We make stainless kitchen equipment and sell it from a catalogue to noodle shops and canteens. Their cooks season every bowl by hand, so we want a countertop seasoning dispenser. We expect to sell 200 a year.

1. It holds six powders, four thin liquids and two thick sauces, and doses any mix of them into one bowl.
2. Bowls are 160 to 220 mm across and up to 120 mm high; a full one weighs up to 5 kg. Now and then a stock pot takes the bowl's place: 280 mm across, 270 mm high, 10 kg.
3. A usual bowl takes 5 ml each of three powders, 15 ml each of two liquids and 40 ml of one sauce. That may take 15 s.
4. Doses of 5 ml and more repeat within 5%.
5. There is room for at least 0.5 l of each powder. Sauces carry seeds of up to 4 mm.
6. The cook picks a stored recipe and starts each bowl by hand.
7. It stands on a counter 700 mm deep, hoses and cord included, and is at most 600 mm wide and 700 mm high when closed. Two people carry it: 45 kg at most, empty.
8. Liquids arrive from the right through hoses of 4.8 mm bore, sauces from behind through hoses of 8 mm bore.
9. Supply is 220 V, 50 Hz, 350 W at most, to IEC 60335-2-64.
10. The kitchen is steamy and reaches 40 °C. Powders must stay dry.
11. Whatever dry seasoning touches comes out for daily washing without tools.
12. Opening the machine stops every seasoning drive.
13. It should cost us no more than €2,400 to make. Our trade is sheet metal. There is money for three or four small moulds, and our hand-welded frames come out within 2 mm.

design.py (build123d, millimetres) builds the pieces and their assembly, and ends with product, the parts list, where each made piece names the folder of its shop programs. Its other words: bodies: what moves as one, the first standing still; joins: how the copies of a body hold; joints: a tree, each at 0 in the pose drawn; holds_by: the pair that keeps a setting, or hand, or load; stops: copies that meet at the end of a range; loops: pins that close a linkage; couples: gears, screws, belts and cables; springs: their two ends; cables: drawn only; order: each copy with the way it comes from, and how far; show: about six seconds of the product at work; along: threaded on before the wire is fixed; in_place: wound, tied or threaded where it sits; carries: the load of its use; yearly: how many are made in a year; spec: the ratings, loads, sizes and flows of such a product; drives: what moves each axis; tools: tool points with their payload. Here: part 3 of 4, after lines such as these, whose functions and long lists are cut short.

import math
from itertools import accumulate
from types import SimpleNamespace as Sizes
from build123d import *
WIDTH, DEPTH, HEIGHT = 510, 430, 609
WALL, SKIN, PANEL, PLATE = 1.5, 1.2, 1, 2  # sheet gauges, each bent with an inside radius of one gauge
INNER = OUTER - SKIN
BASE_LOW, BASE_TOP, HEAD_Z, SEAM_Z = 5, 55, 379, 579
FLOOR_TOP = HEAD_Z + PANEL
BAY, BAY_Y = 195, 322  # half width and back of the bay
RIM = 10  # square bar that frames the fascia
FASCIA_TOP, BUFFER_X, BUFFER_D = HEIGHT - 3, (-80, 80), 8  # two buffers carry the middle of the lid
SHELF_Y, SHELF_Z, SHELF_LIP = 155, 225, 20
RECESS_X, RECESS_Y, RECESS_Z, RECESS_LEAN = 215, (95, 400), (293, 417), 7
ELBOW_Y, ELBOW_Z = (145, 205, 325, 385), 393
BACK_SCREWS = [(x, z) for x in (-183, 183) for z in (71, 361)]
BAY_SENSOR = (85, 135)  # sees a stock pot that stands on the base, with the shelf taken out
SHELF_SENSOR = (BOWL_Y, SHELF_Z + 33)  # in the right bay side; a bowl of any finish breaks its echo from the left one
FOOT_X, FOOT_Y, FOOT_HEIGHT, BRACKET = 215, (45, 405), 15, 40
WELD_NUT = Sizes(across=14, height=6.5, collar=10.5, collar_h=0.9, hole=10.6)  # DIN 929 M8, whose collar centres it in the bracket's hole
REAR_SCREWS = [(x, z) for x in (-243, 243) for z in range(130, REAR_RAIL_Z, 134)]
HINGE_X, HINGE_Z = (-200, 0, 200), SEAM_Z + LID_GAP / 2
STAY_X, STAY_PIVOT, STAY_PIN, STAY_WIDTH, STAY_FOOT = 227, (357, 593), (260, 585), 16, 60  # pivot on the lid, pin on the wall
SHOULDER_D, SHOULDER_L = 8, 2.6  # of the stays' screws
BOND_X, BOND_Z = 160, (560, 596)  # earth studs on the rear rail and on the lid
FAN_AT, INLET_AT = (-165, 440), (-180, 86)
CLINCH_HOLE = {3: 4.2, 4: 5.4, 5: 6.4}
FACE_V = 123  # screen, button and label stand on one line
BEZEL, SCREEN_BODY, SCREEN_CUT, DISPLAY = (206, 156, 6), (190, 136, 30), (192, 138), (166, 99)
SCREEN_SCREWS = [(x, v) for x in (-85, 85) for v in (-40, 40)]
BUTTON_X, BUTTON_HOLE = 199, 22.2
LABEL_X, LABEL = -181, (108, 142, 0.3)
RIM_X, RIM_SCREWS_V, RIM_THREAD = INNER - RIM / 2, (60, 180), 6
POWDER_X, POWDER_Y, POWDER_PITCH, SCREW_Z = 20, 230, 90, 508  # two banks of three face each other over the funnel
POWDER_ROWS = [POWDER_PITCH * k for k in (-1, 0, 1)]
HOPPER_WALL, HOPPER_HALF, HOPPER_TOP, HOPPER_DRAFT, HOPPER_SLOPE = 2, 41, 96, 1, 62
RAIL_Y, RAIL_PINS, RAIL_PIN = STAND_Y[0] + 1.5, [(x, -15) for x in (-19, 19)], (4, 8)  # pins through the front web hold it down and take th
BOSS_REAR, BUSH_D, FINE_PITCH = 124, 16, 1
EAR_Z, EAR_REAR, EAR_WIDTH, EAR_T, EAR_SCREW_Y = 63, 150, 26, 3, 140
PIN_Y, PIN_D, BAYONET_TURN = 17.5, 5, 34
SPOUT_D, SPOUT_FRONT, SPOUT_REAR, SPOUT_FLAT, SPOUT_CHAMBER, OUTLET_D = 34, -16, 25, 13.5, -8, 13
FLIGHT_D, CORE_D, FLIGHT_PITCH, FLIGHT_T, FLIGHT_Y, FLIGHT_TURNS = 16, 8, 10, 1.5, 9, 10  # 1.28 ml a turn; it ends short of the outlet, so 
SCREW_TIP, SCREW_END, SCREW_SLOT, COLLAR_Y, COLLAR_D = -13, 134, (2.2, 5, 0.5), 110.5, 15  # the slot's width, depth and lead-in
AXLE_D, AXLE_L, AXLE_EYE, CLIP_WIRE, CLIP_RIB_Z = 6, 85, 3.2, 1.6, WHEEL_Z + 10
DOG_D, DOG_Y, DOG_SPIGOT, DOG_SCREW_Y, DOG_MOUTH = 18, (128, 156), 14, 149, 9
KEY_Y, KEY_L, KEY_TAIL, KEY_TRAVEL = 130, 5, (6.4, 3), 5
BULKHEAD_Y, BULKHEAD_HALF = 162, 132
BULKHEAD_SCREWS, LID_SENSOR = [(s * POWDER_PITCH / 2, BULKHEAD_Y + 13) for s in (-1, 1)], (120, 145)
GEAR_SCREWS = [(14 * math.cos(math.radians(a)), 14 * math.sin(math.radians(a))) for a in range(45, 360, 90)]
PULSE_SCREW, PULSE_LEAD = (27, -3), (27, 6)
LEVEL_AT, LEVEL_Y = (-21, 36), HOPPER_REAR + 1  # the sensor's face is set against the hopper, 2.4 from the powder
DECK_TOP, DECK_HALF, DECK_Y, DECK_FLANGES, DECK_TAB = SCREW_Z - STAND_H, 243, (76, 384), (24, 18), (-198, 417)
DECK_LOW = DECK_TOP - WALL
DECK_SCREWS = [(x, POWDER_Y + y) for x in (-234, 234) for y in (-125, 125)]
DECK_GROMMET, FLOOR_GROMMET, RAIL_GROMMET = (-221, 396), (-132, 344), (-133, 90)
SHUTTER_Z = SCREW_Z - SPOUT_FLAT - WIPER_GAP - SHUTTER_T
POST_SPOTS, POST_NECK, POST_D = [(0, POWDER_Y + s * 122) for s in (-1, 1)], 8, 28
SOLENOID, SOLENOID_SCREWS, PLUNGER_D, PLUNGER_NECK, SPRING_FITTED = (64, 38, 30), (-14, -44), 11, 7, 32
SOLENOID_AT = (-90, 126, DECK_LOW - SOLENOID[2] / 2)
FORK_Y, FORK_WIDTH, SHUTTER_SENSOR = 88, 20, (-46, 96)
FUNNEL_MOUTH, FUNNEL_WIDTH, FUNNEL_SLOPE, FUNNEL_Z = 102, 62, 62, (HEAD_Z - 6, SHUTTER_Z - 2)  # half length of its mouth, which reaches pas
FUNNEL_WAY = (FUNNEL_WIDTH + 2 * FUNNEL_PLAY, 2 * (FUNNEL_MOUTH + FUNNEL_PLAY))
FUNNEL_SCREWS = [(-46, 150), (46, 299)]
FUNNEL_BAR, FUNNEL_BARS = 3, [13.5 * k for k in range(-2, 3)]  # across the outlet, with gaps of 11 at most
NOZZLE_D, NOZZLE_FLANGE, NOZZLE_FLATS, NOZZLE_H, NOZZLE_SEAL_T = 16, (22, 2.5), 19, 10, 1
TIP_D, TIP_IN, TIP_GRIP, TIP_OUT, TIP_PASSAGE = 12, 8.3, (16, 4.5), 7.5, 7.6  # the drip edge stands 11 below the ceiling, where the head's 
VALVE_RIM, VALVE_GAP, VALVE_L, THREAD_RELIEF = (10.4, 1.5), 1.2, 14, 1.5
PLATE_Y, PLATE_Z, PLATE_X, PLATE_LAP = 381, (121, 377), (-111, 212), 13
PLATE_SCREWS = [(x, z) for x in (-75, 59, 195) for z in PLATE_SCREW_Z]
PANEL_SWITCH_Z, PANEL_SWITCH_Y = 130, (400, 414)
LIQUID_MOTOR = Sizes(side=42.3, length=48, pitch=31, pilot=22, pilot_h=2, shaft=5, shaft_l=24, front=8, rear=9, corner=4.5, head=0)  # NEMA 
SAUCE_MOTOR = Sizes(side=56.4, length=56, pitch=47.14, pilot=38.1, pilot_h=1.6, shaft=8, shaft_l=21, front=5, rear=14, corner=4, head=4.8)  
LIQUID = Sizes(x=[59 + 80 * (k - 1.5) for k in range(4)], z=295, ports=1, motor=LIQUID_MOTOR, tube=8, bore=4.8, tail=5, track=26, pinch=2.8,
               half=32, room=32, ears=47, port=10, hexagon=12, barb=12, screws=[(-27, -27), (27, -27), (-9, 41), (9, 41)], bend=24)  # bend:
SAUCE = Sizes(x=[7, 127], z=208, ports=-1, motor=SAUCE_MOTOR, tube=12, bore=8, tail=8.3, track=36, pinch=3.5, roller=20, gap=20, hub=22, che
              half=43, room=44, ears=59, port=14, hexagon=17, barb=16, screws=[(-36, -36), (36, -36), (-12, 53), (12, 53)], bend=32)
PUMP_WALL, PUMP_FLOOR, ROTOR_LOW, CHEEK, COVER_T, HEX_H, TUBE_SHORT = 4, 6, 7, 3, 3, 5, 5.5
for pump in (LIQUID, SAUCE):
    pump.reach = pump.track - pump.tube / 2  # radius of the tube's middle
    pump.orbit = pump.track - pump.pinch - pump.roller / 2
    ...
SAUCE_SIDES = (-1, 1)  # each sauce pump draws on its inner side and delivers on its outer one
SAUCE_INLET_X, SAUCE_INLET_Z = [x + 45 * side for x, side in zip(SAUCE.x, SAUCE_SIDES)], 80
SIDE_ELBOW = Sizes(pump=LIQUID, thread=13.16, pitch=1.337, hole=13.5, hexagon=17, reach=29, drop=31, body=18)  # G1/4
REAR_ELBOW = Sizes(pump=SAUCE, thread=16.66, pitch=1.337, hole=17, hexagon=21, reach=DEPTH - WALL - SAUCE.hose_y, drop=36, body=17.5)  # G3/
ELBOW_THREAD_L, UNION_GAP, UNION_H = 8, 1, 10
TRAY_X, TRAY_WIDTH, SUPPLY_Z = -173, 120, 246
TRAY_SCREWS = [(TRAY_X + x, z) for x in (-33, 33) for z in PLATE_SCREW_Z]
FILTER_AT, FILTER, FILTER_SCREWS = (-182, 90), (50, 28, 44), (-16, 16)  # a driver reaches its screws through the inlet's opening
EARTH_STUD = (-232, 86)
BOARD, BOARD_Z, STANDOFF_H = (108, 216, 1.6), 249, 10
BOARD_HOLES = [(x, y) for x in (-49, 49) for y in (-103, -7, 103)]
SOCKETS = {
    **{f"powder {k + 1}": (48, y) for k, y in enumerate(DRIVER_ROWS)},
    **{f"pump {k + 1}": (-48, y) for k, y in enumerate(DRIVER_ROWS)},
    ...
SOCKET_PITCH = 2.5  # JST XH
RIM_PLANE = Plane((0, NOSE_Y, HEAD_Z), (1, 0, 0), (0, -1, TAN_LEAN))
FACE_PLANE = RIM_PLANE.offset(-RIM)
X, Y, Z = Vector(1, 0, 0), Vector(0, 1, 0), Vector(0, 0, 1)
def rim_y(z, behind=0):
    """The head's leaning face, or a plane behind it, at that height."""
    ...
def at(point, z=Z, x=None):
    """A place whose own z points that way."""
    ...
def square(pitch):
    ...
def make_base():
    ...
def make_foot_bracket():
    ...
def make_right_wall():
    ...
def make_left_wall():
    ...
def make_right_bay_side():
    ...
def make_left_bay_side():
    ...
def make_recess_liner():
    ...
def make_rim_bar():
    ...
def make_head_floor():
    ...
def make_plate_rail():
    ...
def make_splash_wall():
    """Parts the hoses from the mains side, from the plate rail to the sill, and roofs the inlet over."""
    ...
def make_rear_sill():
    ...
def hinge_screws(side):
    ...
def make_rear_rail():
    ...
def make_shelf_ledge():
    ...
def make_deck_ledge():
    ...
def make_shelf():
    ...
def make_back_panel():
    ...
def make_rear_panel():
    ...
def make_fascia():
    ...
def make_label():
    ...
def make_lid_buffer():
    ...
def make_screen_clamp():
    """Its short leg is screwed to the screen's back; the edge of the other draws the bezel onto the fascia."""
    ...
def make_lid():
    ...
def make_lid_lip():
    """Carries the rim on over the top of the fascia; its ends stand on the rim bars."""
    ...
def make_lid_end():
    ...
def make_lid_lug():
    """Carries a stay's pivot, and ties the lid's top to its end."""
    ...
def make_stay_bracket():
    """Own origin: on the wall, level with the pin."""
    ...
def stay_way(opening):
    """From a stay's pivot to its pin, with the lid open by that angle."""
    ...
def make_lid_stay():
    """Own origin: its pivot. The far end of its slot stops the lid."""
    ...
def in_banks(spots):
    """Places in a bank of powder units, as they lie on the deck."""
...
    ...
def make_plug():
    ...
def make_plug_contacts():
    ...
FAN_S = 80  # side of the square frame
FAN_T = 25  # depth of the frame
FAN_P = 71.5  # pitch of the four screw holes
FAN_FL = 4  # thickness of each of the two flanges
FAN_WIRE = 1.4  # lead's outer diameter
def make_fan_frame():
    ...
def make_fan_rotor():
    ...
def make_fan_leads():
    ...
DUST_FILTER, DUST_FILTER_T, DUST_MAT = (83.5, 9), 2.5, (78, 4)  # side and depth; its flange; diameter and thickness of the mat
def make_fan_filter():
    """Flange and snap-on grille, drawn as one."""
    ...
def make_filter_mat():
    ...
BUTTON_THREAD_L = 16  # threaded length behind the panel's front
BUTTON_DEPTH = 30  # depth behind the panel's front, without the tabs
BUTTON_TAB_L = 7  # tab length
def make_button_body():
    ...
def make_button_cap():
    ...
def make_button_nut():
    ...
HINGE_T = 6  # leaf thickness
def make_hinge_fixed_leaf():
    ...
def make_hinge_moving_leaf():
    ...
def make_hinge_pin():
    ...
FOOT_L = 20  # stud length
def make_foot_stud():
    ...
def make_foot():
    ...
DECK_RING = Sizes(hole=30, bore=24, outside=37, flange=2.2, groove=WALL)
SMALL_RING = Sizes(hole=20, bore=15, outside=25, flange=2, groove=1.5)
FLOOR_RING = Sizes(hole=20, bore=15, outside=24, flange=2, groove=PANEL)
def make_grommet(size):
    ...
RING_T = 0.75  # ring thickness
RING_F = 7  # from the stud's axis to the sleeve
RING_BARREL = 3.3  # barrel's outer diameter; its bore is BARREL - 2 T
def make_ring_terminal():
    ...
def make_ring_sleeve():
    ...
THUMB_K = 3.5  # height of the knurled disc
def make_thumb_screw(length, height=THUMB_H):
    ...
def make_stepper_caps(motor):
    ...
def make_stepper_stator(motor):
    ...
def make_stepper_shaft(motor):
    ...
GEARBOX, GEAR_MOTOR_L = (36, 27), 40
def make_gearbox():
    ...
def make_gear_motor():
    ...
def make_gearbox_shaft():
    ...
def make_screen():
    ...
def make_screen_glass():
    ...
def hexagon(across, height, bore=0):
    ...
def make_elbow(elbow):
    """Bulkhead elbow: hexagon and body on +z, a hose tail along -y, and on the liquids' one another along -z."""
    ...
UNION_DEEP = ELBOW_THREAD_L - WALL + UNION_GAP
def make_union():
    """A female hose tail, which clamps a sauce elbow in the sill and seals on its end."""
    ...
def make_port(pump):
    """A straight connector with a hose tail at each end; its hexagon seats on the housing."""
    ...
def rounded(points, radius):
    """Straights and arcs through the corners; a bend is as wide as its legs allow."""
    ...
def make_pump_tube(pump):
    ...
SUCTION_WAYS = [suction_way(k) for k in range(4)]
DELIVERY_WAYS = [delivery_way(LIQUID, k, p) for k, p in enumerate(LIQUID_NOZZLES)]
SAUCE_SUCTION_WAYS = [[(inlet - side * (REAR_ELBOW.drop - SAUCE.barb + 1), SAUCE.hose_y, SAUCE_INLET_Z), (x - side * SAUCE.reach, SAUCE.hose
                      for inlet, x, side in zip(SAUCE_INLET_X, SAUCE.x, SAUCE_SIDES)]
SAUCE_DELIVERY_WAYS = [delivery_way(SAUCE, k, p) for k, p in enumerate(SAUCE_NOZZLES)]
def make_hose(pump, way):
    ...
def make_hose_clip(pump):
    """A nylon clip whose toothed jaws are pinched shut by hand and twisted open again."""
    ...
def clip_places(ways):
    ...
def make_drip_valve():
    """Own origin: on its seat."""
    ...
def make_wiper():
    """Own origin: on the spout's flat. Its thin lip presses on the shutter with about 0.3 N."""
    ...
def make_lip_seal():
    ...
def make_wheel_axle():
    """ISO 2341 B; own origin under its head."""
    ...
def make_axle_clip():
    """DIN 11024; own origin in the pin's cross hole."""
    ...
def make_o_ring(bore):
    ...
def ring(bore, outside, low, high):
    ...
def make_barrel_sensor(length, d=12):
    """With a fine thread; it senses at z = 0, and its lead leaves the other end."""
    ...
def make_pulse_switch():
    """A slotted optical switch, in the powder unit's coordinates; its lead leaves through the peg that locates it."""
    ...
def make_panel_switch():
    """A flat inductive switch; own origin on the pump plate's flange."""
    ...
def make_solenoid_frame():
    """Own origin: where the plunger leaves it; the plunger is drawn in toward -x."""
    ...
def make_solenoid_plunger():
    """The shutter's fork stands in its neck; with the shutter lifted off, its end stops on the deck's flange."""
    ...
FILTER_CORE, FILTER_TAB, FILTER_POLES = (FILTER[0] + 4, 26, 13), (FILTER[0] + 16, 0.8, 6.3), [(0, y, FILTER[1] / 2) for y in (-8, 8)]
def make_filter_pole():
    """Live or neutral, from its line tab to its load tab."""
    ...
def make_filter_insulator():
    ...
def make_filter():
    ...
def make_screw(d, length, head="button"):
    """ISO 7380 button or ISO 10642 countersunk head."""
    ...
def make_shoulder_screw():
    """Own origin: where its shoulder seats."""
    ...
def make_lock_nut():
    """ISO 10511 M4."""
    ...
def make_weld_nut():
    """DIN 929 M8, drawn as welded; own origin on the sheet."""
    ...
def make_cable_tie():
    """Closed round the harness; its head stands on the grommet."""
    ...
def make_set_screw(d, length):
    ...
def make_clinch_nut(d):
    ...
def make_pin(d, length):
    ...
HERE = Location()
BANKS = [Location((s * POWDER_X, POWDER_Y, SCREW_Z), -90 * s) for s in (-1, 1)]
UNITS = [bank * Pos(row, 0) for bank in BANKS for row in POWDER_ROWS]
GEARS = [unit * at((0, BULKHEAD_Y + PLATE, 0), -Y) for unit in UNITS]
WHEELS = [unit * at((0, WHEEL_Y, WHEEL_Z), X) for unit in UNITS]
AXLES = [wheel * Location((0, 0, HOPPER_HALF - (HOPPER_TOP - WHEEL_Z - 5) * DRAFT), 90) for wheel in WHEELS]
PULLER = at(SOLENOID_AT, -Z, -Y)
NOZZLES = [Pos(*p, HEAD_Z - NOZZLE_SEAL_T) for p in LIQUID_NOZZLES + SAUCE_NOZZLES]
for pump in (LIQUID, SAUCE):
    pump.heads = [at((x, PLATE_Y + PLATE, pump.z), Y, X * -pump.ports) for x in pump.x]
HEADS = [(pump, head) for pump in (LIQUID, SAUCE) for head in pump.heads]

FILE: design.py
SCREEN = FACE_PLANE.location * Pos(0, FACE_V)
BUTTON = FACE_PLANE.location * Pos(BUTTON_X, FACE_V)
HINGES = [at((x, DEPTH, HINGE_Z), Y, Z) for x in HINGE_X]
FEET = [Location((s * FOOT_X, y, FOOT_HEIGHT)) for s in (-1, 1) for y in FOOT_Y]
SIDE_ELBOWS = [at((RECESS_X, y, ELBOW_Z), X) for y in ELBOW_Y]
REAR_ELBOWS = [at((x, DEPTH - WALL, SAUCE_INLET_Z), -Y, Z * -side) for x, side in zip(SAUCE_INLET_X, SAUCE_SIDES)]
UNIONS = [elbow * at((0, 0, -WALL), -Z) for elbow in REAR_ELBOWS]
FAN, FAN_FILTER = (at((FAN_AT[0], y, FAN_AT[1]), Y, -X) for y in (DEPTH - FAN_T, DEPTH + PANEL))  # it blows inward, so that no steam is drawn up the funnel
INLET = at((INLET_AT[0], DEPTH, INLET_AT[1]), Y, Z)
ROCKER = INLET * Pos(0, INLET_SWITCH_Y, INLET_T - 1)
PLUG = at((PLUG_X, CORD_Y, PLUG_D / 2), -X)
SUPPLY = at((TRAY_X, PLATE_Y, SUPPLY_Z), -Y, -Z)
CONTROLLER = at((TRAY_X, PLATE_Y + STANDOFF_H, BOARD_Z), Y, -X)
MAINS_FILTER = at((FILTER_AT[0], PLATE_Y - SKIN, FILTER_AT[1]), -Y)
EARTH = at((EARTH_STUD[0], PLATE_Y, EARTH_STUD[1]), Y)
M4_NUT_H, THIN_NUT_H, LOCK_WASHER_T, LEVEL_SENSOR_L, LONG_SENSOR, SHORT_SENSOR = 3.2, 4, 0.9, 60, 50, 40
BONDS = [at((BOND_X, DEPTH - PLATE, z), -Y, -X) for z in BOND_Z]
EARTH_SEATS = [EARTH, EARTH * Location((0, 0, LOCK_WASHER_T + RING_T + M4_NUT_H), (0, 0, -90)), *BONDS]  # inlet, supply, rear rail and lid: a washer, a tag and a nut each
EARTH_TAGS = [seat * Pos(0, 0, LOCK_WASHER_T) for seat in EARTH_SEATS]
STAY_PIVOTS, STAY_PINS = ([at((s * (STAY_X + SHOULDER_L / 2), *p), X * -s) for s in (-1, 1)] for p in (STAY_PIVOT, STAY_PIN))  # all heads face inboard
POSTS = [Pos(*p, DECK_TOP) for p in POST_SPOTS]
LEVEL_SENSORS = [unit * at((LEVEL_AT[0], LEVEL_Y, LEVEL_AT[1]), -Y) for unit in UNITS]
SWITCH_GAP = 1.5  # set by their nuts
LID_SPOT = in_banks([LID_SENSOR])[0]
LID_SWITCH, SHUTTER_SWITCH = at((*LID_SPOT, HEIGHT - SKIN - SWITCH_GAP)), at((*SHUTTER_SENSOR, SHUTTER_Z - SWITCH_GAP))
BAY_EYE, SHELF_EAR = at((BAY_SENSOR[0], BAY_Y - 6, BAY_SENSOR[1]), -Y), at((BAY - 6, *SHELF_SENSOR), -X)


def either_side(point, way, t):
    """Places for two nuts that clamp a sheet which begins at the point."""
    return [at(point, -way), at(Vector(point) + way * t, way)]


def on_sheet(y, spots, way):
    return [at((x, y, z), way) for x, z in spots]


SENSOR_NUTS = [
    *either_side((*LID_SPOT, SCREW_Z + EAR_Z - PLATE), Z, PLATE), *either_side((*SHUTTER_SENSOR, DECK_LOW), Z, WALL),
    *either_side((BAY_SENSOR[0], BAY_Y, BAY_SENSOR[1]), Y, PANEL), *either_side((BAY, *SHELF_SENSOR), X, PANEL)]
CLINCHES = {  # sheet: its M4 clinch nuts
    "Left wall-1": on_sheet(DEPTH - SKIN, REAR_SCREWS[:4], -Y), "Right wall-1": on_sheet(DEPTH - SKIN, REAR_SCREWS[4:], -Y),
    "Left bay side-1": on_sheet(BAY_Y + 2 * PANEL, BACK_SCREWS[:2], Y), "Right bay side-1": on_sheet(BAY_Y + 2 * PANEL, BACK_SCREWS[2:], Y),
    "Plate rail-1": on_sheet(PLATE_Y - SKIN, (PLATE_SCREWS + TRAY_SCREWS)[0::2], -Y), "Pump plate-1": on_sheet(PLATE_Y, pump_screws(LIQUID) + pump_screws(SAUCE), -Y),
    "Head floor-1": on_sheet(PLATE_Y - PANEL, (PLATE_SCREWS + TRAY_SCREWS)[1::2], -Y) + [Pos(*p, FLOOR_TOP) for p in FUNNEL_SCREWS],
    "Deck ledge-1": [at((*p, DECK_LOW - WALL), -Z) for p in DECK_SCREWS[:2]], "Deck ledge-2": [at((*p, DECK_LOW - WALL), -Z) for p in DECK_SCREWS[2:]],
    "Deck-1": [at((*p, DECK_LOW), -Z) for p in POST_SPOTS + in_banks(BULKHEAD_SCREWS)],
    **{f"Lid lug-{k}": [place * at((0, 0, -PLATE), -Z)] for k, place in enumerate(STAY_PIVOTS, 1)},
    **{f"Stay bracket-{k}": [place * at((0, 0, -WALL), -Z)] for k, place in enumerate(STAY_PINS, 1)},
    **{f"Bulkhead-{k}": [bank * at((x, EAR_SCREW_Y, EAR_Z - PLATE), -Z) for x in POWDER_ROWS] for k, bank in enumerate(BANKS, 1)}}


def placed(piece, places):
    return [place * piece for place in places]


def within(places, *inner):
    """Every inner place in every outer one."""
    return [place * (spot if isinstance(spot, Location) else Pos(*spot)) for place in places for spot in inner]


def port_places(pump):
    return within(pump.heads, *[at((s * pump.reach, pump.top, pump.middle), Y) for s in (-1, 1)])


GUARDS = [  # switches that see the bay's back panel and the funnel; standoffs keep them clear of the floor's steel
    at((-80, BAY_Y + PANEL + SWITCH_GAP, FLOOR_TOP - STANDOFF_H), X, Z) * Pos(0, 1 - DEPTH),
    at((-FUNNEL_WAY[0] / 2, 188, HEAD_Z + STANDOFF_H), -Y, -Z) * Pos(0, 1 - DEPTH)]
GUARD_STANDOFFS = within(GUARDS, *[at((STANDOFF_H, y, 0), -X) for y in PANEL_SWITCH_Y])


if __name__ == "__main__":
    m4x6, m4x8, m3x6, hinge_screw = make_screw(4, 6), make_screw(4, 8), make_screw(3, 6), make_screw(5, 12, "sunk")
    assembly = Compound(children=[
        HERE * make_base(),  # Base-1
        *placed(make_foot_bracket(), FEET),  # Foot bracket
        *placed(make_weld_nut(), within(FEET, (0, 0, WALL))),  # Weld nut
        *placed(make_foot(), FEET),  # Foot
        *placed(make_foot_stud(), FEET),  # Foot stud
        HERE * make_left_wall(),  # Left wall-1
        HERE * make_right_wall(),  # Right wall-1
        HERE * make_left_bay_side(),  # Left bay side-1
        HERE * make_right_bay_side(),  # Right bay side-1
        HERE * make_recess_liner(),  # Recess liner-1
        *placed(make_rim_bar(), within([RIM_PLANE.location], (-RIM_X, 0), (RIM_X, 0))),  # Rim bar
        HERE * make_head_floor(),  # Head floor-1
        HERE * make_plate_rail(),  # Plate rail-1
        HERE * make_splash_wall(),  # Splash wall-1
        HERE * make_rear_sill(),  # Rear sill-1
        HERE * make_rear_rail(),  # Rear rail-1
        *placed(make_shelf_ledge(), [at((s * BAY, (SHELF_Y + BAY_Y - 1) / 2, SHELF_Z - SKIN), Z, X * s) for s in (-1, 1)]),  # Shelf ledge
        *placed(make_deck_ledge(), [at((s * INNER, POWDER_Y, DECK_LOW), Z, X * s) for s in (-1, 1)]),  # Deck ledge
        *placed(make_clinch_nut(4), [place for places in CLINCHES.values() for place in places]),  # Clinch nut
        *placed(make_lid_buffer(), [Pos(x, rim_y(FASCIA_TOP, RIM) + BUFFER_D, FASCIA_TOP) for x in BUFFER_X]),  # Lid buffer
        HERE * make_shelf(),  # Shelf-1
        HERE * make_back_panel(),  # Back panel-1
        *placed(m4x6, on_sheet(BAY_Y, BACK_SCREWS, -Y)),  # Back panel screw
        HERE * make_rear_panel(),  # Rear panel-1
        *placed(m4x6, on_sheet(DEPTH + PANEL, REAR_SCREWS, Y)),  # Rear panel screw
        HERE * make_fascia(),  # Fascia-1
        *placed(m3x6, [FACE_PLANE.location * at((s * RIM_X, v, -SKIN), -Z) for s in (-1, 1) for v in RIM_SCREWS_V]),  # Fascia screw
        FACE_PLANE.location * Pos(LABEL_X, FACE_V) * make_label(),  # Label-1
        SCREEN * make_screen(),  # Touchscreen-1
        SCREEN * make_screen_glass(),  # Touchscreen glass-1
        *placed(make_screen_clamp(), within([SCREEN], Rot(Z=180), HERE)),  # Screen clamp
        *placed(m4x8, [SCREEN * at((*p, -SCREEN_BODY[2] - WALL), -Z) for p in SCREEN_SCREWS]),  # Screen screw
        BUTTON * make_button_body(),  # Button body-1
        BUTTON * make_button_cap(),  # Start button-1
        BUTTON * make_button_nut(),  # Button nut-1
        HERE * make_lid(),  # Lid-1
        RIM_PLANE.location * make_lid_lip(),  # Lid lip-1
        HERE * make_lid_end(),  # Lid end-1
        *placed(make_lid_lug(), [Pos(s * (STAY_X + (SHOULDER_L + PLATE) / 2), 0) for s in (-1, 1)]),  # Lid lug
        *placed(make_stay_bracket(), [at((s * INNER, *STAY_PIN), Z, X * s) for s in (-1, 1)]),  # Stay bracket
        *placed(make_lid_stay(), [at((s * STAY_X, *STAY_PIVOT), X, stay_way(0)) for s in (-1, 1)]),  # Lid stay
        *placed(make_shoulder_screw(), STAY_PIVOTS + STAY_PINS),  # Stay screw
        *placed(make_hinge_fixed_leaf(), HINGES),  # Hinge fixed leaf
        *placed(make_hinge_moving_leaf(), HINGES),  # Hinge moving leaf
        *placed(make_hinge_pin(), HINGES),  # Hinge pin
        *placed(hinge_screw, on_sheet(DEPTH + HINGE_T, hinge_screws(-1) + hinge_screws(1), Y)),  # Hinge screw
        *placed(make_clinch_nut(5), on_sheet(DEPTH - PLATE, hinge_screws(-1) + hinge_screws(1), -Y)),  # Hinge nut
        *placed(make_elbow(SIDE_ELBOW), SIDE_ELBOWS),  # Liquid elbow
        *placed(hexagon(SIDE_ELBOW.hexagon, THIN_NUT_H, SIDE_ELBOW.thread), within(SIDE_ELBOWS, at((0, 0, -SKIN), -Z))),  # Liquid elbow nut
        *placed(make_elbow(REAR_ELBOW), REAR_ELBOWS),  # Sauce elbow
        *placed(make_union(), UNIONS),  # Sauce elbow nut
        *placed(ring(8, 15, UNION_DEEP - UNION_GAP - 0.2, UNION_DEEP), UNIONS),  # Sauce elbow seal
        HERE * make_deck(),  # Deck-1
        *placed(m4x8, [Pos(*p, DECK_TOP) for p in DECK_SCREWS]),  # Deck screw
        *placed(make_hopper_rail(), BANKS),  # Hopper rail
        *placed(make_pin(*RAIL_PIN), within(UNITS, *[at((x, RAIL_Y + WALL, z), -Y) for x, z in RAIL_PINS])),  # Rail pin
        *placed(make_bulkhead(), BANKS),  # Bulkhead
        *placed(m4x8, [Pos(*p, DECK_TOP + PLATE) for p in in_banks(BULKHEAD_SCREWS)]),  # Bulkhead screw
        *placed(make_funnel_half(), within([Pos(0, POWDER_Y)], HERE, Rot(Z=180))),  # Funnel half
        HERE * make_funnel_plate(),  # Funnel plate-1
        *placed(make_funnel_bar(), [at((0, POWDER_Y + y, FUNNEL_Z[0] + FUNNEL_BAR / 2), X) for y in FUNNEL_BARS]),  # Funnel bar
        *placed(make_thumb_screw(8, THUMB_K), [at((*p, HEAD_Z - PANEL), -Z) for p in FUNNEL_SCREWS]),  # Funnel thumb screw
        HERE * make_shutter(),  # Shutter-1
        *placed(make_guide_post(), POSTS),  # Guide post
        *placed(make_screw(4, 16), within(POSTS, (0, 0, POST_H))),  # Post screw
        PULLER * make_solenoid_frame(),  # Solenoid frame-1
        PULLER * make_solenoid_plunger(),  # Solenoid plunger-1
        at(SOLENOID_AT, -Y) * ring(12.4, 14, 0, SPRING_FITTED),  # Solenoid spring-1
        *placed(make_screw(4, 5), [Pos(SOLENOID_AT[0], SOLENOID_AT[1] - back, DECK_TOP) for back in SOLENOID_SCREWS]),  # Solenoid screw
        *placed(make_hopper(), UNITS),  # Hopper
        *placed(make_hopper_lid(), within(UNITS, (0, 0, HOPPER_TOP))),  # Hopper lid
        *placed(make_thumb_screw(8), within(UNITS, (0, EAR_SCREW_Y, EAR_Z + EAR_T))),  # Hopper thumb screw
        *placed(make_powder_screw(), UNITS),  # Powder screw
        *placed(make_screw_flight(), within(UNITS, at((0, FLIGHT_Y, 0), Y, Z))),  # Screw flight
        *placed(make_screw_collar(), within(UNITS, at((0, COLLAR_Y, 0), Y))),  # Screw collar
        *placed(make_stirring_wheel(), WHEELS),  # Stirring wheel
        *placed(make_wheel_axle(), AXLES),  # Wheel axle
        *placed(make_axle_clip(), within(AXLES, (0, 0, AXLE_EYE - AXLE_L))),  # Axle clip
        *placed(make_bush(), UNITS),  # Bush
        *placed(make_lip_seal(), UNITS),  # Lip seal
        *placed(make_spout(), UNITS),  # Spout

        *placed(make_o_ring(SPOUT_RING), within(UNITS, at((0, sum(SPOUT_GROOVE[1:]) / 2, 0), Y))),  # Spout seal
        *placed(make_wiper(), within(UNITS, (0, 0, -SPOUT_FLAT))),  # Spout wiper
        *placed(make_drive_dog(), UNITS),  # Drive dog
        *placed(make_drive_key(), within(UNITS, (0, KEY_Y, 0))),  # Drive key
        *placed(make_key_spring(), within(UNITS, at((0, KEY_Y + KEY_L, 0), Y))),  # Key spring
        *placed(make_pulse_disc(), within(UNITS, at((0, DOG_Y[1] - 2, 0), Y))),  # Pulse disc
        *placed(make_set_screw(4, 5), within(UNITS, (0, DOG_SCREW_Y, 8.5))),  # Dog set screw
        *placed(make_gearbox(), GEARS),  # Powder gearbox
        *placed(make_gear_motor(), GEARS),  # Powder motor
        *placed(make_gearbox_shaft(), GEARS),  # Powder shaft
        *placed(make_screw(3, 8), within(GEARS, *[(x, y, PLATE) for x, y in GEAR_SCREWS])),  # Gearbox screw
        *placed(make_pulse_switch(), UNITS),  # Pulse switch
        *placed(make_screw(3, 10), within(UNITS, at((PULSE_SCREW[0], BULKHEAD_Y - 6, PULSE_SCREW[1]), -Y))),  # Pulse switch screw
        *placed(make_clinch_nut(3), within(UNITS, at((PULSE_SCREW[0], BULKHEAD_Y + PLATE, PULSE_SCREW[1]), Y))),  # Pulse switch nut
        *placed(make_barrel_sensor(LEVEL_SENSOR_L, 18), LEVEL_SENSORS),  # Level sensor
        *placed(hexagon(24, THIN_NUT_H, 18), within(UNITS, *either_side((LEVEL_AT[0], BULKHEAD_Y, LEVEL_AT[1]), Y, PLATE))),  # Level sensor nut
        *placed(make_barrel_sensor(LONG_SENSOR), [LID_SWITCH, SHUTTER_SWITCH]),  # Proximity switch
        BAY_EYE * make_barrel_sensor(SHORT_SENSOR),  # Bowl sensor-1
        SHELF_EAR * make_barrel_sensor(SHORT_SENSOR),  # Shelf sensor-1
        *placed(hexagon(17, THIN_NUT_H, 12), SENSOR_NUTS),  # Sensor nut
        HERE * make_pump_plate(),  # Pump plate-1
        *placed(m4x8, on_sheet(PLATE_Y + PLATE, PLATE_SCREWS, Y)),  # Pump plate screw
        *placed(make_stepper_caps(LIQUID_MOTOR), LIQUID.heads),  # Liquid motor caps
        *placed(make_stepper_stator(LIQUID_MOTOR), LIQUID.heads),  # Liquid motor stator
        *placed(make_stepper_shaft(LIQUID_MOTOR), LIQUID.heads),  # Liquid motor shaft
        *placed(make_pump_housing(LIQUID), LIQUID.heads),  # Liquid housing
        *placed(make_pump_rotor(LIQUID), LIQUID.heads),  # Liquid rotor
        *placed(make_port(LIQUID), port_places(LIQUID)),  # Liquid port
        *placed(make_pump_tube(LIQUID), LIQUID.heads),  # Liquid tube
        *placed(make_pump_cover(LIQUID), within(LIQUID.heads, (0, 0, LIQUID.height))),  # Liquid cover
        *placed(make_stepper_caps(SAUCE_MOTOR), SAUCE.heads),  # Sauce motor caps
        *placed(make_stepper_stator(SAUCE_MOTOR), SAUCE.heads),  # Sauce motor stator
        *placed(make_stepper_shaft(SAUCE_MOTOR), SAUCE.heads),  # Sauce motor shaft
        *placed(make_pump_housing(SAUCE), SAUCE.heads),  # Sauce housing
        *placed(make_pump_rotor(SAUCE), SAUCE.heads),  # Sauce rotor
        *placed(make_port(SAUCE), port_places(SAUCE)),  # Sauce port
        *placed(make_pump_tube(SAUCE), SAUCE.heads),  # Sauce tube
        *placed(make_pump_cover(SAUCE), within(SAUCE.heads, (0, 0, SAUCE.height))),  # Sauce cover
        *placed(m4x8, [head * Pos(*p, PUMP_WALL) for pump, head in HEADS for p in pump.screws]),  # Pump screw
        *placed(make_liquid_nozzle(), NOZZLES[:4]),  # Liquid nozzle
        *placed(make_sauce_nozzle(), NOZZLES[4:]),  # Sauce nozzle
        *placed(ring(NOZZLE_D + 0.2, 20, 0, NOZZLE_SEAL_T + 0.2), NOZZLES),  # Nozzle seal
        *placed(hexagon(19, THIN_NUT_H, NOZZLE_D), within(NOZZLES, (0, 0, NOZZLE_SEAL_T + PANEL))),  # Nozzle nut
        *placed(make_nozzle_tip(), within(NOZZLES, (0, 0, -NOZZLE_FLANGE[1]))),  # Nozzle tip
        *placed(make_drip_valve(), within(NOZZLES[:4], (0, 0, NOZZLE_SEAT))),  # Drip valve
        *placed(ring(TIP_PASSAGE, VALVE_RIM[0], -VALVE_RIM[1], 0), within(NOZZLES[4:], (0, 0, NOZZLE_SEAT))),  # Tip seal
        HERE * make_hose(LIQUID, SUCTION_WAYS[0]),  # Suction hose A-1
        HERE * make_hose(LIQUID, SUCTION_WAYS[1]),  # Suction hose B-1
        HERE * make_hose(LIQUID, SUCTION_WAYS[2]),  # Suction hose C-1
        HERE * make_hose(LIQUID, SUCTION_WAYS[3]),  # Suction hose D-1
        HERE * make_hose(LIQUID, DELIVERY_WAYS[0]),  # Delivery hose A-1
        HERE * make_hose(LIQUID, DELIVERY_WAYS[1]),  # Delivery hose B-1
        HERE * make_hose(LIQUID, DELIVERY_WAYS[2]),  # Delivery hose C-1
        HERE * make_hose(LIQUID, DELIVERY_WAYS[3]),  # Delivery hose D-1
        *placed(make_hose(SAUCE, SAUCE_SUCTION_WAYS[0]), [HERE, Location((sum(SAUCE.x), 2 * SAUCE.hose_y), 180)]),  # Sauce suction hose
        HERE * make_hose(SAUCE, SAUCE_DELIVERY_WAYS[0]),  # Sauce delivery hose A-1
        HERE * make_hose(SAUCE, SAUCE_DELIVERY_WAYS[1]),  # Sauce delivery hose B-1
        *placed(make_hose_clip(LIQUID), clip_places(SUCTION_WAYS + DELIVERY_WAYS)),  # Liquid hose clip
        *placed(make_hose_clip(SAUCE), clip_places(SAUCE_SUCTION_WAYS + SAUCE_DELIVERY_WAYS)),  # Sauce hose clip
        HERE * make_electrical_tray(),  # Electrical tray-1
        *placed(m4x6, on_sheet(PLATE_Y + WALL, TRAY_SCREWS, Y)),  # Tray screw
        SUPPLY * make_supply(),  # Power supply-1
        SUPPLY * make_supply_terminals(),  # Supply terminals-1
        SUPPLY * make_supply_cover(),  # Terminal cover-1
        *placed(make_screw(4, 5), [SUPPLY * at((*p, -WALL), -Z) for p in SUPPLY_HOLES]),  # Supply screw
        *placed(ring(3, CLINCH_HOLE[3], 0, STANDOFF_H), [CONTROLLER * Pos(*p, -STANDOFF_H) for p in BOARD_HOLES] + GUARD_STANDOFFS),  # Standoff
        CONTROLLER * make_controller_board(),  # Controller board-1
        *placed(m3x6, [CONTROLLER * Pos(*p, BOARD[2]) for p in BOARD_HOLES]),  # Board screw
        MAINS_FILTER * make_filter(),  # Mains filter-1
        MAINS_FILTER * make_filter_insulator(),  # Filter insulator-1
        *placed(make_filter_pole(), within([MAINS_FILTER], *FILTER_POLES)),  # Filter terminal
        *placed(m4x6, [MAINS_FILTER * at((x, 0, -SKIN), -Z) for x in FILTER_SCREWS]),  # Filter screw
        INLET * make_inlet(),  # Mains inlet-1
        ROCKER * Rot(0, -INLET_TILT, 0) * make_inlet_rocker(),  # Mains rocker-1
        INLET * make_cord_connector(),  # Cord connector-1
        PLUG * make_plug(),  # Mains plug-1
        PLUG * make_plug_contacts(),  # Plug contacts-1
        *placed(make_screw(3, 8, "sunk"), [INLET * Pos(x, 0, INLET_T) for x in INLET_SCREWS]),  # Inlet screw
        *placed(make_clinch_nut(3), [INLET * at((x, 0, -WALL), -Z) for x in INLET_SCREWS]),  # Inlet nut
        EARTH * Pos(0, 0, -SKIN) * make_pin(4, 12),  # Earth stud-1
        *placed(make_pin(4, 8), within(BONDS, (0, 0, -PLATE))),  # Bond stud
        *placed(hexagon(7, M4_NUT_H, 4), within(EARTH_TAGS, (0, 0, RING_T))),  # Earth nut
        *placed(ring(4.1, 7.6, 0, LOCK_WASHER_T), EARTH_SEATS),  # Earth lock washer
        *placed(make_ring_terminal(), EARTH_TAGS),  # Earth tag
        *placed(make_ring_sleeve(), EARTH_TAGS),  # Earth tag sleeve
        FAN * make_fan_frame(),  # Fan frame-1
        FAN * make_fan_rotor(),  # Fan rotor-1
        FAN * make_fan_leads(),  # Fan leads-1
        FAN_FILTER * make_fan_filter(),  # Fan filter-1
        FAN_FILTER * make_filter_mat(),  # Filter mat-1
        *placed(make_screw(4, 14), [FAN_FILTER * Pos(*p, DUST_FILTER_T) for p in square(FAN_P)]),  # Fan screw
        *placed(make_lock_nut(), [FAN * at((*p, FAN_T - FAN_FL), -Z) for p in square(FAN_P)]),  # Fan nut
        *placed(make_panel_switch(), [Pos(PLATE_X[0], 0, PANEL_SWITCH_Z), *GUARDS]),  # Panel switch
        *placed(make_screw(3, 20), within(GUARDS, *[at((-10, y, 0), -X) for y in PANEL_SWITCH_Y])),  # Guard screw
        *placed(make_screw(3, 14), [at((PLATE_X[0] - 10, y, PANEL_SWITCH_Z), -X) for y in PANEL_SWITCH_Y]),  # Panel switch screw
        *placed(make_clinch_nut(3), [at((PLATE_X[0] + PLATE, y, PANEL_SWITCH_Z), X) for y in PANEL_SWITCH_Y]),  # Panel switch nut
        Pos(*DECK_GROMMET, DECK_TOP) * make_grommet(DECK_RING),  # Deck grommet-1
        Pos(*DECK_GROMMET, DECK_TOP + DECK_RING.flange) * make_cable_tie(),  # Cable tie-1
        Pos(*FLOOR_GROMMET, FLOOR_TOP) * make_grommet(FLOOR_RING),  # Floor grommet-1
        at((RAIL_GROMMET[0], PLATE_Y, RAIL_GROMMET[1]), Y) * make_grommet(SMALL_RING),  # Rail grommet-1
    ])


# ---- Wiring ----
def lead(d, finish, *corners):
    """A cable laid round corners, with bends of four diameters where there is room."""
    edges = rounded([tuple(p) for p in corners], 4 * d)
    marks = [(edges[0] @ 0, edges[0] % 0)] + [(e @ 1, e % 1) for e in edges if e.length > 1.5 or e is edges[-1]]
    return {"d": d, "finish": finish, "through": [["frame", [round(v, 2) for v in p], [round(v, 3) for v in way]] for p, way in marks]}


def spot(place, x=0, y=0, z=0):
    return (place * Pos(x, y, z)).position


def socket(name, lane, side=0):
    """From a socket on the board out to its lane, which runs up behind the board."""
    x, y, z = spot(CONTROLLER, *SOCKETS[name], BOARD[2] + 7)
    return [(x, y, z), (x, lane, z)] + [(x + side, lane, z + 30)] * bool(side)


def deck_slot(k):
    """The place of the k-th cable in the deck's grommet."""
    return DECK_GROMMET[0] + 3.7 * (k % 4 - 1.5), DECK_GROMMET[1] + 3.7 * (k // 4 - 2)


def up_to_deck(start, k):
    x, lane, _ = start[-1]
    return [*start, (x, lane, 360), (x, 398, 392), (*deck_slot(k), 462)]


def into_head(name, lane=419, side=0, z=392):
    start = socket(name, lane, side)
    return [*start, (start[-1][0], lane, z), (start[-1][0], 355, z)]


MOTOR_LEAD, SIGNAL, MAINS, DC = 3.4, 2.6, 2.5, 3  # mains and earth wires are 1 mm2
SERVICE_LOOP_Y = 265  # the supply is wired with its tray drawn out; the slack then hangs in the left column


def over_deck(start, k, x, y, z):
    """Up through the deck's grommet, across behind the powder units, and forward to that place."""
    slot = deck_slot(k)
    return [*up_to_deck(start, k), (*slot, z), (x, slot[1] if x > 0 else 366, z), (x, y, z)]


def powder_leads(k):
    plug = spot(GEARS[k], 0, LIQUID_MOTOR.side / 2 + 4, 7 - GEARBOX[1] - GEAR_MOTOR_L)
    pulse, level = spot(UNITS[k], PULSE_LEAD[0], BULKHEAD_Y + 1.2, PULSE_LEAD[1]), spot(LEVEL_SENSORS[k], z=-LEVEL_SENSOR_L)
    side, ahead = math.copysign(1, plug.X), (POWDER_Y + POWDER_PITCH - plug.Y) / POWDER_PITCH
    level_x, pulse_x = level.X + side * (10 + 2.8 * ahead), pulse.X + side * (17 + 2.8 * ahead)
    return [
        lead(MOTOR_LEAD, "black rubber", *over_deck(socket(f"powder {k + 1}", 414 + 4 * (k % 3), -6 * (k // 3)), 14 + k, plug.X, plug.Y, 552 + 4 * ahead), plug),
        lead(SIGNAL, "grey plastic", *over_deck(socket(f"level {k + 1}", 411), 8 + k, level_x, level.Y, level.Z), level),
        lead(SIGNAL, "grey plastic", *over_deck(socket(f"pulse {k + 1}", 415), 2 + k, pulse_x, pulse.Y, 533), (pulse_x, pulse.Y, pulse.Z), pulse)]


def pump_lead(k):
    pump, head = HEADS[k]
    motor, start = pump.motor, socket(f"pump {k + 1}", 414 + 4 * (k % 3), 6 * (k // 3))
    end = spot(head, 0, -motor.side / 2, 0.6 * motor.rear - motor.length)
    (x, lane, _), top, low = start[-1], 388 + 4 * (k % 3), 259 - 3.5 * (k % 4)
    slot = FLOOR_GROMMET[0] - 3.6 + 3.6 * (k // 3), FLOOR_GROMMET[1] + 3.6 - 3.6 * (k % 3)
    return lead(MOTOR_LEAD, "black rubber", *start, (x, lane, top), (*slot, top), (*slot, low), (end.X, end.Y, low), end)


def supply_terminal(k):
    """0 live, 1 neutral, 2 earth, 3 to 5 minus, 6 to 8 plus."""
    return spot(SUPPLY, SUPPLY_L / 2 - 5.2, 3 - SUPPLY_W / 2 + (k + 0.5) * SUPPLY_PITCH, SUPPLY_H - 11.6)


def mains_leads(k):
    """Live or neutral: inlet and fuse, switch, filter, supply."""
    side, colour, tabs = 2 * k - 1, ("brown plastic", "blue plastic")[k], -INLET_BEHIND - INLET_TAB_L
    pin, switch_in, switch_out = (spot(INLET, x, y, tabs) for x, y in ((7 * side, INLET_INLET_Y - 2), (4 * side, INLET_SWITCH_Y - 3.5), (4 * side, INLET_SWITCH_Y + 3.5)))
    line, load = (spot(MAINS_FILTER, s * FILTER_TAB[0] / 2, *FILTER_POLES[k][1:]) for s in (1, -1))
    gate, end, turn = (RAIL_GROMMET[0] - 3, RAIL_GROMMET[1] + 2 * side), supply_terminal(k), load.X - 26 + 4 * k
    return [
        lead(MAINS, colour, pin, pin - Y * 9, switch_in - Y * 9, switch_in),
        lead(MAINS, colour, switch_out, switch_out - Y * 8, (gate[0], switch_out.Y - 8, gate[1]), (gate[0], line.Y, line.Z), line),
        lead(MAINS, colour, load, (turn, load.Y, load.Z), (turn, SERVICE_LOOP_Y, load.Z), (turn, SERVICE_LOOP_Y, 124 - 5 * k), (turn, end.Y, 124 - 5 * k), (end.X, end.Y, 124 - 5 * k), end)]


def mains_cord():
    start, end = spot(INLET, 0, INLET_INLET_Y, CORD_START), spot(PLUG, z=CORD_END)
    return lead(CORD_D, "black rubber", start, (start.X, CORD_Y, start.Z), (start.X, CORD_Y, CORD_D / 2), (end.X - 100, CORD_Y, CORD_D / 2), end - X * 45, end)


def lid_bond():
    """The lid's earth wire, with a loop round the rear rail's flange that pays out as the lid opens."""
    low, high = (spot(tag, RING_F + 4, 0, RING_BARREL / 2) for tag in EARTH_TAGS[2:])
    marks = (("frame", low, -X), ("frame", low + Vector(-20, -12, 0), -Y), ("frame", low + Vector(-20, -24, 14), Z), ("lid", high + Vector(-20, -12, 0), Y), ("lid", high, X))
    return {"d": MAINS, "finish": "green plastic", "through": [[body, [round(v, 2) for v in p], list(way)] for body, p, way in marks]}


def dc_lead(k):
    end, (x, y, z) = supply_terminal(4 + 3 * k), spot(CONTROLLER, SOCKETS["supply"][0] + 2 - 4 * k, SOCKETS["supply"][1], BOARD[2] + 10)
    low, lane, gap = 124 - 4 * k, 418 + 4 * k, -241 - 4 * k
    return lead(DC, ("black plastic", "red plastic")[k], end, (end.X, end.Y, low), (end.X, 336 - 4 * k, low), (gap, 336 - 4 * k, low), (gap, 370, z), (gap, lane, z), (x, lane, z), (x, y, z))


def other_leads():
    tags = [spot(tag, RING_F + 4, 0, RING_BARREL / 2) for tag in EARTH_TAGS[:2]]
    earth_pin, earth = spot(INLET, 0, INLET_INLET_Y + 2, -INLET_BEHIND - INLET_TAB_L), supply_terminal(2)
    gate = RAIL_GROMMET[0] + 4, RAIL_GROMMET[1] + 2
    coil, loop = spot(PULLER, -56, 12), -205
    lid, shutter = (spot(place, z=-LONG_SENSOR) for place in (LID_SWITCH, SHUTTER_SWITCH))
    shelf, bay = (spot(place, z=-SHORT_SENSOR) for place in (SHELF_EAR, BAY_EYE))
    screen, button = (lambda out: spot(SCREEN, -40, -50, -SCREEN_BODY[2] - 8 - out)), (lambda x, out: spot(BUTTON, x, 0, -BUTTON_DEPTH - BUTTON_TAB_L - out))
    panel, (bay_slot, shelf_slot) = Vector(PLATE_X[0] - 10, 422, PANEL_SWITCH_Z), [(FLOOR_GROMMET[0] + 4, FLOOR_GROMMET[1] + y) for y in (-1.5, 1.5)]
    panel_socket, fan_socket = socket("panel", panel.Y), socket("fan", 424)
    (back, funnel), back_slot = [spot(place, -10, 422) for place in GUARDS], (FLOOR_GROMMET[0] + 4, FLOOR_GROMMET[1] + 4.3)
    button_ways = (spot(CONTROLLER, SOCKET_PITCH / 2) - spot(CONTROLLER)).X  # its wires take the socket's second and third way
    return [
        lead(MAINS, "green plastic", earth_pin, (earth_pin.X, tags[0].Y, earth_pin.Z), tags[0]),
        lead(MAINS, "green plastic", tags[1], tags[1] + Z * 15, (-160, 399, 113), (gate[0], 399, gate[1]), (gate[0], 345, gate[1]), (loop, 345, gate[1]), (loop, SERVICE_LOOP_Y, gate[1]), (loop, SERVICE_LOOP_Y, 128), (earth.X, earth.Y, 128), earth),
        *[lead(1.6, colour, *[(x + side, y, z) for x, y, z in into_head("solenoid", 423)], *[(x, coil.Y + side, z) for x, z in ((side - 150, 440), (-130, coil.Z), (coil.X, coil.Z))]) for side, colour in ((-0.9, "red plastic"), (0.9, "black plastic"))],
        lead(SIGNAL, "grey plastic", *up_to_deck(socket("lid", 419), 1), (*deck_slot(1), 538), (lid.X, 375, 538), (lid.X, lid.Y, 538), lid),
        lead(SIGNAL, "grey plastic", *into_head("shutter"), (-120, shutter.Y, 415), (shutter.X, shutter.Y, 415), shutter),
        lead(SIGNAL, "grey plastic", *into_head("shelf")[:-1], (*shelf_slot, 396), (*shelf_slot, 362), (-100, 348, 325), (-100, 372, 145), (244, 372, 145), (244, shelf.Y, 145), (244, shelf.Y, shelf.Z), shelf),
        lead(3.4, "black rubber", *into_head("screen", side=7), (-166, 105, 425), (-40, 95, 425), screen(25), screen(0)),
        *[lead(1.6, colour, *[(x + button_ways + side, y, z) for x, y, z in into_head("button")], (-180 + side, 84 + side, 405), (BUTTON_X + 5.5 * side, 66 + side, 440), button(5.5 * side, 15), button(5.5 * side, 0)) for side, colour in ((-1, "white plastic"), (1, "black plastic"))],
        lead(SIGNAL, "grey plastic", *into_head("bay")[:-1], (*bay_slot, 392), (*bay_slot, 362), (-100, 344, 320), (-100, 368, bay.Z), (bay.X, 368, bay.Z), bay),
        lead(SIGNAL, "grey plastic", *panel_socket, (panel_socket[0][0], panel.Y, panel.Z), panel),
        lead(SIGNAL, "grey plastic", *into_head("back", 411, z=384.5)[:-1], (*back_slot, 384.5), (*back_slot, 356), (-100, 354, 356), (back.X, back.Y, 342), back),
        lead(SIGNAL, "grey plastic", *into_head("funnel", z=386), (-100, funnel.Y, 415), (funnel.X, funnel.Y, 415), funnel),
        *[lead(1.3, colour, *[(x + side, y, z) for x, y, z in fan_socket], (FAN_AT[0] + side, 424, 355), spot(FAN, -side, -FAN_S / 2 - 20, FAN_WIRE / 2), spot(FAN, -side, -FAN_S / 2 - 12, FAN_WIRE / 2)) for side, colour in ((-0.7, "red plastic"), (0.7, "black plastic"))]]


# ---- Product ----
def copies(name, first, last=None, step=1):
    return [f"{name}-{k}" for k in range(first, (last or first) + 1, step)]


def of(name, k, each):
    """The copies that belong to the k-th unit, counted from 1."""
    return copies(name, (k - 1) * each + 1, k * each)


def made(name, material="stainless steel 304", finish="stainless steel", **more):
    return {name: {"folder": name.lower().replace(" ", "_"), "material": material, "finish": finish, **more}}


def bought(name, what, material="stainless steel 304", finish="stainless steel", **more):
    return {name: {"bought": what, "material": material, "finish": finish, **more}}


def standard(what, *names):
    return {name: {"bought": what, "material": "stainless steel 304", "finish": "stainless steel"} for name in names}


def clinch(what, *names):
    """Hardened, so that it bites into stainless sheet."""
    return {name: {"bought": what, "material": "stainless steel A286", "finish": "stainless steel"} for name in names}


def thread(male, d, pitch, start, end, spots=((0, 0),)):
    return [{"male": male, "d": d, "pitch": pitch, "from": [x, y, start], "to": [x, y, end]} for x, y in spots]


def bush_thread(male, rear):
    return [{"male": male, "d": BUSH_D, "pitch": FINE_PITCH, "from": [0, BUSH_FRONT, 0], "to": [0, rear, 0]}]


def put(what, way, travel=40):
    return {"put": what if isinstance(what, list) else [what], "from": list(way), "travel": travel}


def along(what, *moves):
    return {"put": [what], "path": [list(move) for move in moves]}


def group(name, first, *steps):
    return {"group": name, "steps": [{"put": first if isinstance(first, list) else [first]}, *steps]}


def threaded(what):
    """Hoses are cut to length, laid and pushed on; their clips are slid up and pinched shut."""
    return {"put": what if isinstance(what, list) else [what], "in_place": "threaded"}


POWDER_UNITS = range(1, 7)
PUMPS = [("Liquid", LIQUID, k) for k in range(1, 5)] + [("Sauce", SAUCE, k) for k in (1, 2)]
CLINCH_NAMES = {sheet: copies("Clinch nut", end - len(places) + 1, end) for (sheet, places), end in zip(CLINCHES.items(), accumulate(map(len, CLINCHES.values())))}
OUT, UP_FACE = RIM_PLANE.z_dir, RIM_PLANE.y_dir
GEARED = "NEMA 17 stepper motor 42 x 40, 1.5 A, 0.42 N m, with planetary gearbox 5.18:1, D shaft 8"
ROLLER_PUMPS = {"Liquid": "food-grade peristaltic dosing pump 1.9 ml a turn, bore 4.8, with twist-off cover and stepper motor NEMA 17, 0.55 N m, 1.5 A",
                "Sauce": "food-grade peristaltic dosing pump 7 ml a turn, bore 8, with twist-off cover and stepper motor NEMA 23, 1.2 N m, 1.5 A"}
AIR_FILTER = "fan filter 80 x 80, with washable foam mat"
PULL = "long-stroke pull solenoid 24 V, 24 W, 20 N, frame 64 x 38 x 30, stroke 16, with return spring"
HMI, PUSH = "touchscreen computer 7 inch, 24 V, 6 W, RS-485, IP65 front with gasket", "panel push button 22 mm, momentary, flush, green, 5 A"
CORD_SET = "earthed mains plug CEE 7/4, 10 A, moulded on a 1.5 m cord 3 x 1 mm2"
TORQUE_HINGE, FAN_NAME = "torque hinge 50 x 50, left, 2 N m, for M5", "axial fan 80 x 80 x 25, 24 V, 64 m3/h, with brushless motor"
PSU, IEC = "switching power supply 220 V to 24 V, 350 W, 14.6 A, in a case of 215 x 115 x 30, with barrier terminals", "IEC appliance inlet with switch and fuse, C14, 10 A, screwed"
RUBBER_FOOT, TAG, EMI = "rubber foot with stud 30 x 15, M8 x 20, 40 kg", "crimp ring terminal M4, red, 0.5-1.5 mm2", "mains EMI filter 250 V 6 A, choke and capacitors in a metal can, with tab terminals"
MIRRORS = ("Base", "Left wall", "Right wall", "Left bay side", "Right bay side", "Recess liner", "Rim bar", "Head floor", "Shelf", "Back panel", "Lid", "Lid lip")
SHEETS = ("Foot bracket", "Plate rail", "Splash wall", "Rear sill", "Rear rail", "Shelf ledge", "Deck ledge", "Rear panel", "Screen clamp", "Lid end", "Lid lug", "Stay bracket", "Lid stay",
          "Deck", "Hopper rail", "Bulkhead", "Funnel half", "Funnel plate", "Funnel bar", "Shutter", "Drive dog", "Drive key", "Key spring", "Pulse disc")
# Each hose, with the fittings and clips at its two ends
HOSES = [
    *[(f"Suction hose {c}-1", (f"Liquid elbow-{k}", f"Liquid port-{2 * k}"), of("Liquid hose clip", k, 2)) for k, c in enumerate("ABCD", 1)],
    *[(f"Delivery hose {c}-1", (f"Liquid port-{2 * k - 1}", f"Liquid nozzle-{k}"), of("Liquid hose clip", k + 4, 2)) for k, c in enumerate("ABCD", 1)],
    *[(f"Sauce suction hose-{k}", (f"Sauce elbow-{k}", f"Sauce port-{k + 1}"), of("Sauce hose clip", k, 2)) for k in (1, 2)],
    *[(f"Sauce delivery hose {c}-1", (f"Sauce port-{3 * k - 2}", f"Sauce nozzle-{k}"), of("Sauce hose clip", k + 2, 2)) for k, c in enumerate("AB", 1)]]
NOZZLE_NAMES = copies("Liquid nozzle", 1, 4) + copies("Sauce nozzle", 1, 2)


def pump_pieces(kind, pump, grams):
    """A pump, and all on its line."""
    unit, size = ROLLER_PUMPS[kind], f"{pump.bore} x {pump.tube}"
    elbow, pipe = (SIDE_ELBOW, "G1/4 with two hose barbs") if pump is LIQUID else (REAR_ELBOW, "G3/8 with hose barb")
    nut, deep = ("bulkhead lock nut G1/4", THIN_NUT_H) if pump is LIQUID else ("female hose tail G3/8, hose 8 mm", UNION_DEEP)
    return {
        **bought(f"{kind} housing", unit, "PP-GF30", "black plastic"), **bought(f"{kind} rotor", unit, "acetal (POM)", "white plastic"), **bought(f"{kind} cover", unit, "PC", "clear"),
        **bought(f"{kind} motor caps", unit, "die-cast aluminium", "aluminium", grams=grams[0]),
        **bought(f"{kind} motor stator", unit, "laminated steel", "black paint", grams=grams[1]), **bought(f"{kind} motor shaft", unit, "stainless steel 303", "ground steel", grams=grams[2]),
        **bought(f"{kind} tube", unit, "silicone", "beige rubber", tube=pump.tube), **bought(f"{kind} port", unit, "PP", "white plastic"),
        **bought(f"{kind} elbow", f"bulkhead elbow {pipe}, hose {pump.bore} mm", "stainless steel 316", "chrome", threads=thread(True, elbow.thread, elbow.pitch, 0, -ELBOW_THREAD_L)),
        **bought(f"{kind} elbow nut", nut, "stainless steel 316", threads=thread(False, elbow.thread, elbow.pitch, 0, deep)),
        **bought(f"{kind} hose clip", f"reusable snap-grip hose clamp {pump.tube} mm", "PA6", "white plastic", flexible=True),
        **made(f"{kind} nozzle", "stainless steel 316", threads=thread(True, NOZZLE_D, FINE_PITCH, THREAD_RELIEF, NOZZLE_H) + thread(False, TIP_D, FINE_PITCH, -NOZZLE_FLANGE[1], NOZZLE_SEAT - 1.5 * FINE_PITCH)),
        **{name: entry for hose, _, _ in HOSES if hose.startswith("Sauce") == (pump is SAUCE)
           for name, entry in bought(hose.rpartition("-")[0], f"food-grade silicone hose {size}, cut to length", "silicone", "white rubber").items()}}


def clinched(sheet, *steps):
    """A sheet with its clinch nuts pressed in."""
    sides = {}
    for nut, place in zip(CLINCH_NAMES[sheet], CLINCHES[sheet]):
        sides.setdefault(tuple(round(v) for v in Plane(place).z_dir), []).append(nut)
    return group(sheet, sheet, *[put(nuts, way, 6) for way, nuts in sides.items()], *steps)


def whole_pump(kind, k):
    return [f"{kind} {part}-{k}" for part in ("housing", "cover", "rotor", "tube", "motor caps", "motor stator", "motor shaft")] + of(f"{kind} port", k, 2)


def ways(k):
    """Across the k-th powder unit, and along it toward its motor."""
    plane = Plane(UNITS[k - 1])
    return [Vector(*map(round, way)) for way in (plane.x_dir, plane.y_dir)]


def earth_steps(k, way):
    return [put(f"Earth lock washer-{k}", way, 15), put([f"Earth tag-{k}", f"Earth tag sleeve-{k}"], way, 15), put(f"Earth nut-{k}", way, 15)]


def powder_groups(k):
    across, back = ways(k)
    return [
        group(f"dog {k}", f"Drive dog-{k}", put(f"Pulse disc-{k}", back, 6), along(f"Drive key-{k}", back, across * 20), put(f"Key spring-{k}", back, 25)),
        group(f"screw {k}", f"Powder screw-{k}", put(f"Screw collar-{k}", back, 30), put(f"Screw flight-{k}", -back, 130)),
        group(f"bush {k}", f"Bush-{k}", put(f"Lip seal-{k}", -back, 6)),
        group(f"spout {k}", f"Spout-{k}", put(f"Spout seal-{k}", back, 15), put(f"Spout wiper-{k}", -Z, 6)),
        group(f"hopper {k}", f"Hopper-{k}", put(f"@bush {k}", back, 20), put(f"@screw {k}", -back, 140),
              {**put(f"@spout {k}", -back, 30), "turn": {"at": list(spot(UNITS[k - 1])), "axis": list(back), "angle": -BAYONET_TURN}},
              put(f"Stirring wheel-{k}", Z, 100), put(f"Wheel axle-{k}", across, 90), put(f"Axle clip-{k}", -Z, 50))]


def drive_steps(k):
    """A powder unit's drive and sensors go on its bulkhead."""
    across, back = ways(k)
    return [
        put(f"Pulse switch nut-{k}", back, 6), put([f"Powder gearbox-{k}", f"Powder motor-{k}", f"Powder shaft-{k}"], back), put(of("Gearbox screw", k, 4), -back, 15),
        put(f"@dog {k}", -back), put(f"Dog set screw-{k}", Z, 12), along(f"Pulse switch-{k}", -back * 1.3, across * 10, -back * 60), put(f"Pulse switch screw-{k}", -back, 15),
        put(f"Level sensor-{k}", back, 60), put(f"Level sensor nut-{2 * k - 1}", -back, 50), put(f"Level sensor nut-{2 * k}", back, 20)]


def pumped(angle):
    """All rotors turned so far toward their deliveries."""
    return {f"{kind.lower()} {k}": angle * (SAUCE_SIDES[k - 1] if pump is SAUCE else -1) for kind, pump, k in PUMPS}


def flow(medium, inlet, nozzle):
    """From an outer hose tail to the mouth of its nozzle."""
    return {"of": medium, "bar": 1, "in": list(inlet), "out": list(spot(nozzle, z=1 - NOZZLE_FLANGE[1] - TIP_OUT)), "bore": min(4, passage(SAUCE if medium == "sauce" else LIQUID) - 0.5)}


product = {
    "name": "Seasoning dispensing robot",
    "yearly": 200,
    "pieces": {
        **{name: entry for sheet in MIRRORS for name, entry in made(sheet, finish="polished stainless steel").items()},
        **{name: entry for sheet in SHEETS for name, entry in made(sheet).items()},
        **made("Fascia", finish="brushed stainless steel"), **made("Label", "PET", "white plastic"),
        **made("Hopper", "copolyester", "clear", threads=bush_thread(False, BOSS_REAR)), **made("Hopper lid", "PP", "white plastic"),
        **{name: entry for piece in ("Powder screw", "Screw flight", "Screw collar") for name, entry in made(piece, "stainless steel 316").items()},
        **{name: entry for piece in ("Spout", "Guide post", "Stirring wheel") for name, entry in made(piece, "acetal (POM)", "white plastic").items()},
        **made("Bush", "acetal (POM)", "white plastic", threads=bush_thread(True, BOSS_REAR - THREAD_RELIEF)),
        **made("Nozzle tip", "acetal (POM)", "white plastic", threads=thread(True, TIP_D, FINE_PITCH, THREAD_RELIEF, TIP_NOSE[1][1])),
        **made("Pump plate", "aluminium 5052-H32", "aluminium"), **made("Electrical tray", "aluminium 5052-H32", "aluminium"),  # they carry the motors' and the supply's heat away
        **made("Controller board", "FR4", "green plastic"),
        **pump_pieces("Liquid", LIQUID, (53, 313, 4)), **pump_pieces("Sauce", SAUCE, (106, 585, 9)),
        # Set screws, and the screws of posts, solenoid and gearboxes, go in with food-grade threadlocker; none of them is undone for washing
        **standard("ISO7380 M4x8", "Screen screw", "Deck screw", "Pump plate screw", "Pump screw", "Bulkhead screw"), **standard("ISO7380 M4x6", "Back panel screw", "Rear panel screw", "Tray screw", "Filter screw"),
        **standard("ISO7380 M4x5", "Supply screw", "Solenoid screw"), **standard("ISO7380 M4x14", "Fan screw"), **standard("ISO7380 M4x16", "Post screw"),
        **standard("ISO7380 M3x6", "Fascia screw", "Board screw"), **standard("ISO7380 M3x8", "Gearbox screw"), **standard("ISO7380 M3x10", "Pulse switch screw"), **standard("ISO7380 M3x14", "Panel switch screw"), **standard("ISO7380 M3x20", "Guard screw"),
        **standard("ISO10642 M5x12", "Hinge screw"), **standard("ISO10642 M3x8", "Inlet screw"), **standard("ISO4026 M4x5", "Dog set screw"),
        **standard("ISO2338 4x8", "Rail pin"), **standard("ISO4032 M4", "Earth nut"), **standard("ISO10511 M4", "Fan nut"),
        **clinch("CLINCH M4", "Clinch nut"), **clinch("CLINCH M3", "Inlet nut", "Pulse switch nut", "Panel switch nut"), **clinch("CLINCH M5", "Hinge nut"),
        **clinch("STUD M4x12", "Earth stud"), **clinch("STUD M4x8", "Bond stud"), **clinch(f"STANDOFF M3x{STANDOFF_H}", "Standoff"),
        **bought("Wheel axle", f"clevis pin ISO 2341 B {AXLE_D} x {AXLE_L}, stainless A4", "stainless steel 316"), **bought("Axle clip", "R-clip 1.6 mm, for 6 to 8 mm pin, DIN 11024, stainless A2", "stainless spring steel 301", flexible=True),
        **bought("Stay screw", f"low-head shoulder screw {SHOULDER_D} x {SHOULDER_L}, M4 x 5, with locking patch", "nickel brass", "nickel", threads=thread(True, 4, 0.7, 0, -5)),
        **bought("Cable tie", "cable tie 3.6 x 140", "PA6", "black plastic", grams=0.6, flexible=True),  # the harness is laced at every 100 mm; only the tie that it hangs on is drawn
        **bought("Weld nut", "hexagon weld nut DIN 929 M8", threads=thread(False, 8, 1.25, -WELD_NUT.collar_h, WELD_NUT.height - WELD_NUT.collar_h)),
        **bought("Foot", RUBBER_FOOT, "rubber", "black rubber", grams=9), **bought("Foot stud", RUBBER_FOOT, "zinc steel", "zinc steel", grams=16, threads=thread(True, 8, 1.25, 0, FOOT_L)),

        **bought("Touchscreen", HMI, "ABS", "#4a4a4c plastic", grams=480, threads=thread(False, 4, 0.7, -SCREEN_BODY[2], 8 - SCREEN_BODY[2], SCREEN_SCREWS)), **bought("Touchscreen glass", HMI, "glass", "#343a52 plastic", grams=50),  # its gasket is drawn as part of the bezel
        **bought("Button body", PUSH, grams=29, threads=thread(True, 22, 1, 0, -BUTTON_THREAD_L)), **bought("Start button", PUSH, "PC", "#1fa04a plastic", grams=3),
        **bought("Button nut", PUSH, "nickel brass", "nickel", grams=5, threads=thread(False, 22, 1, -SKIN, -SKIN - 3)),
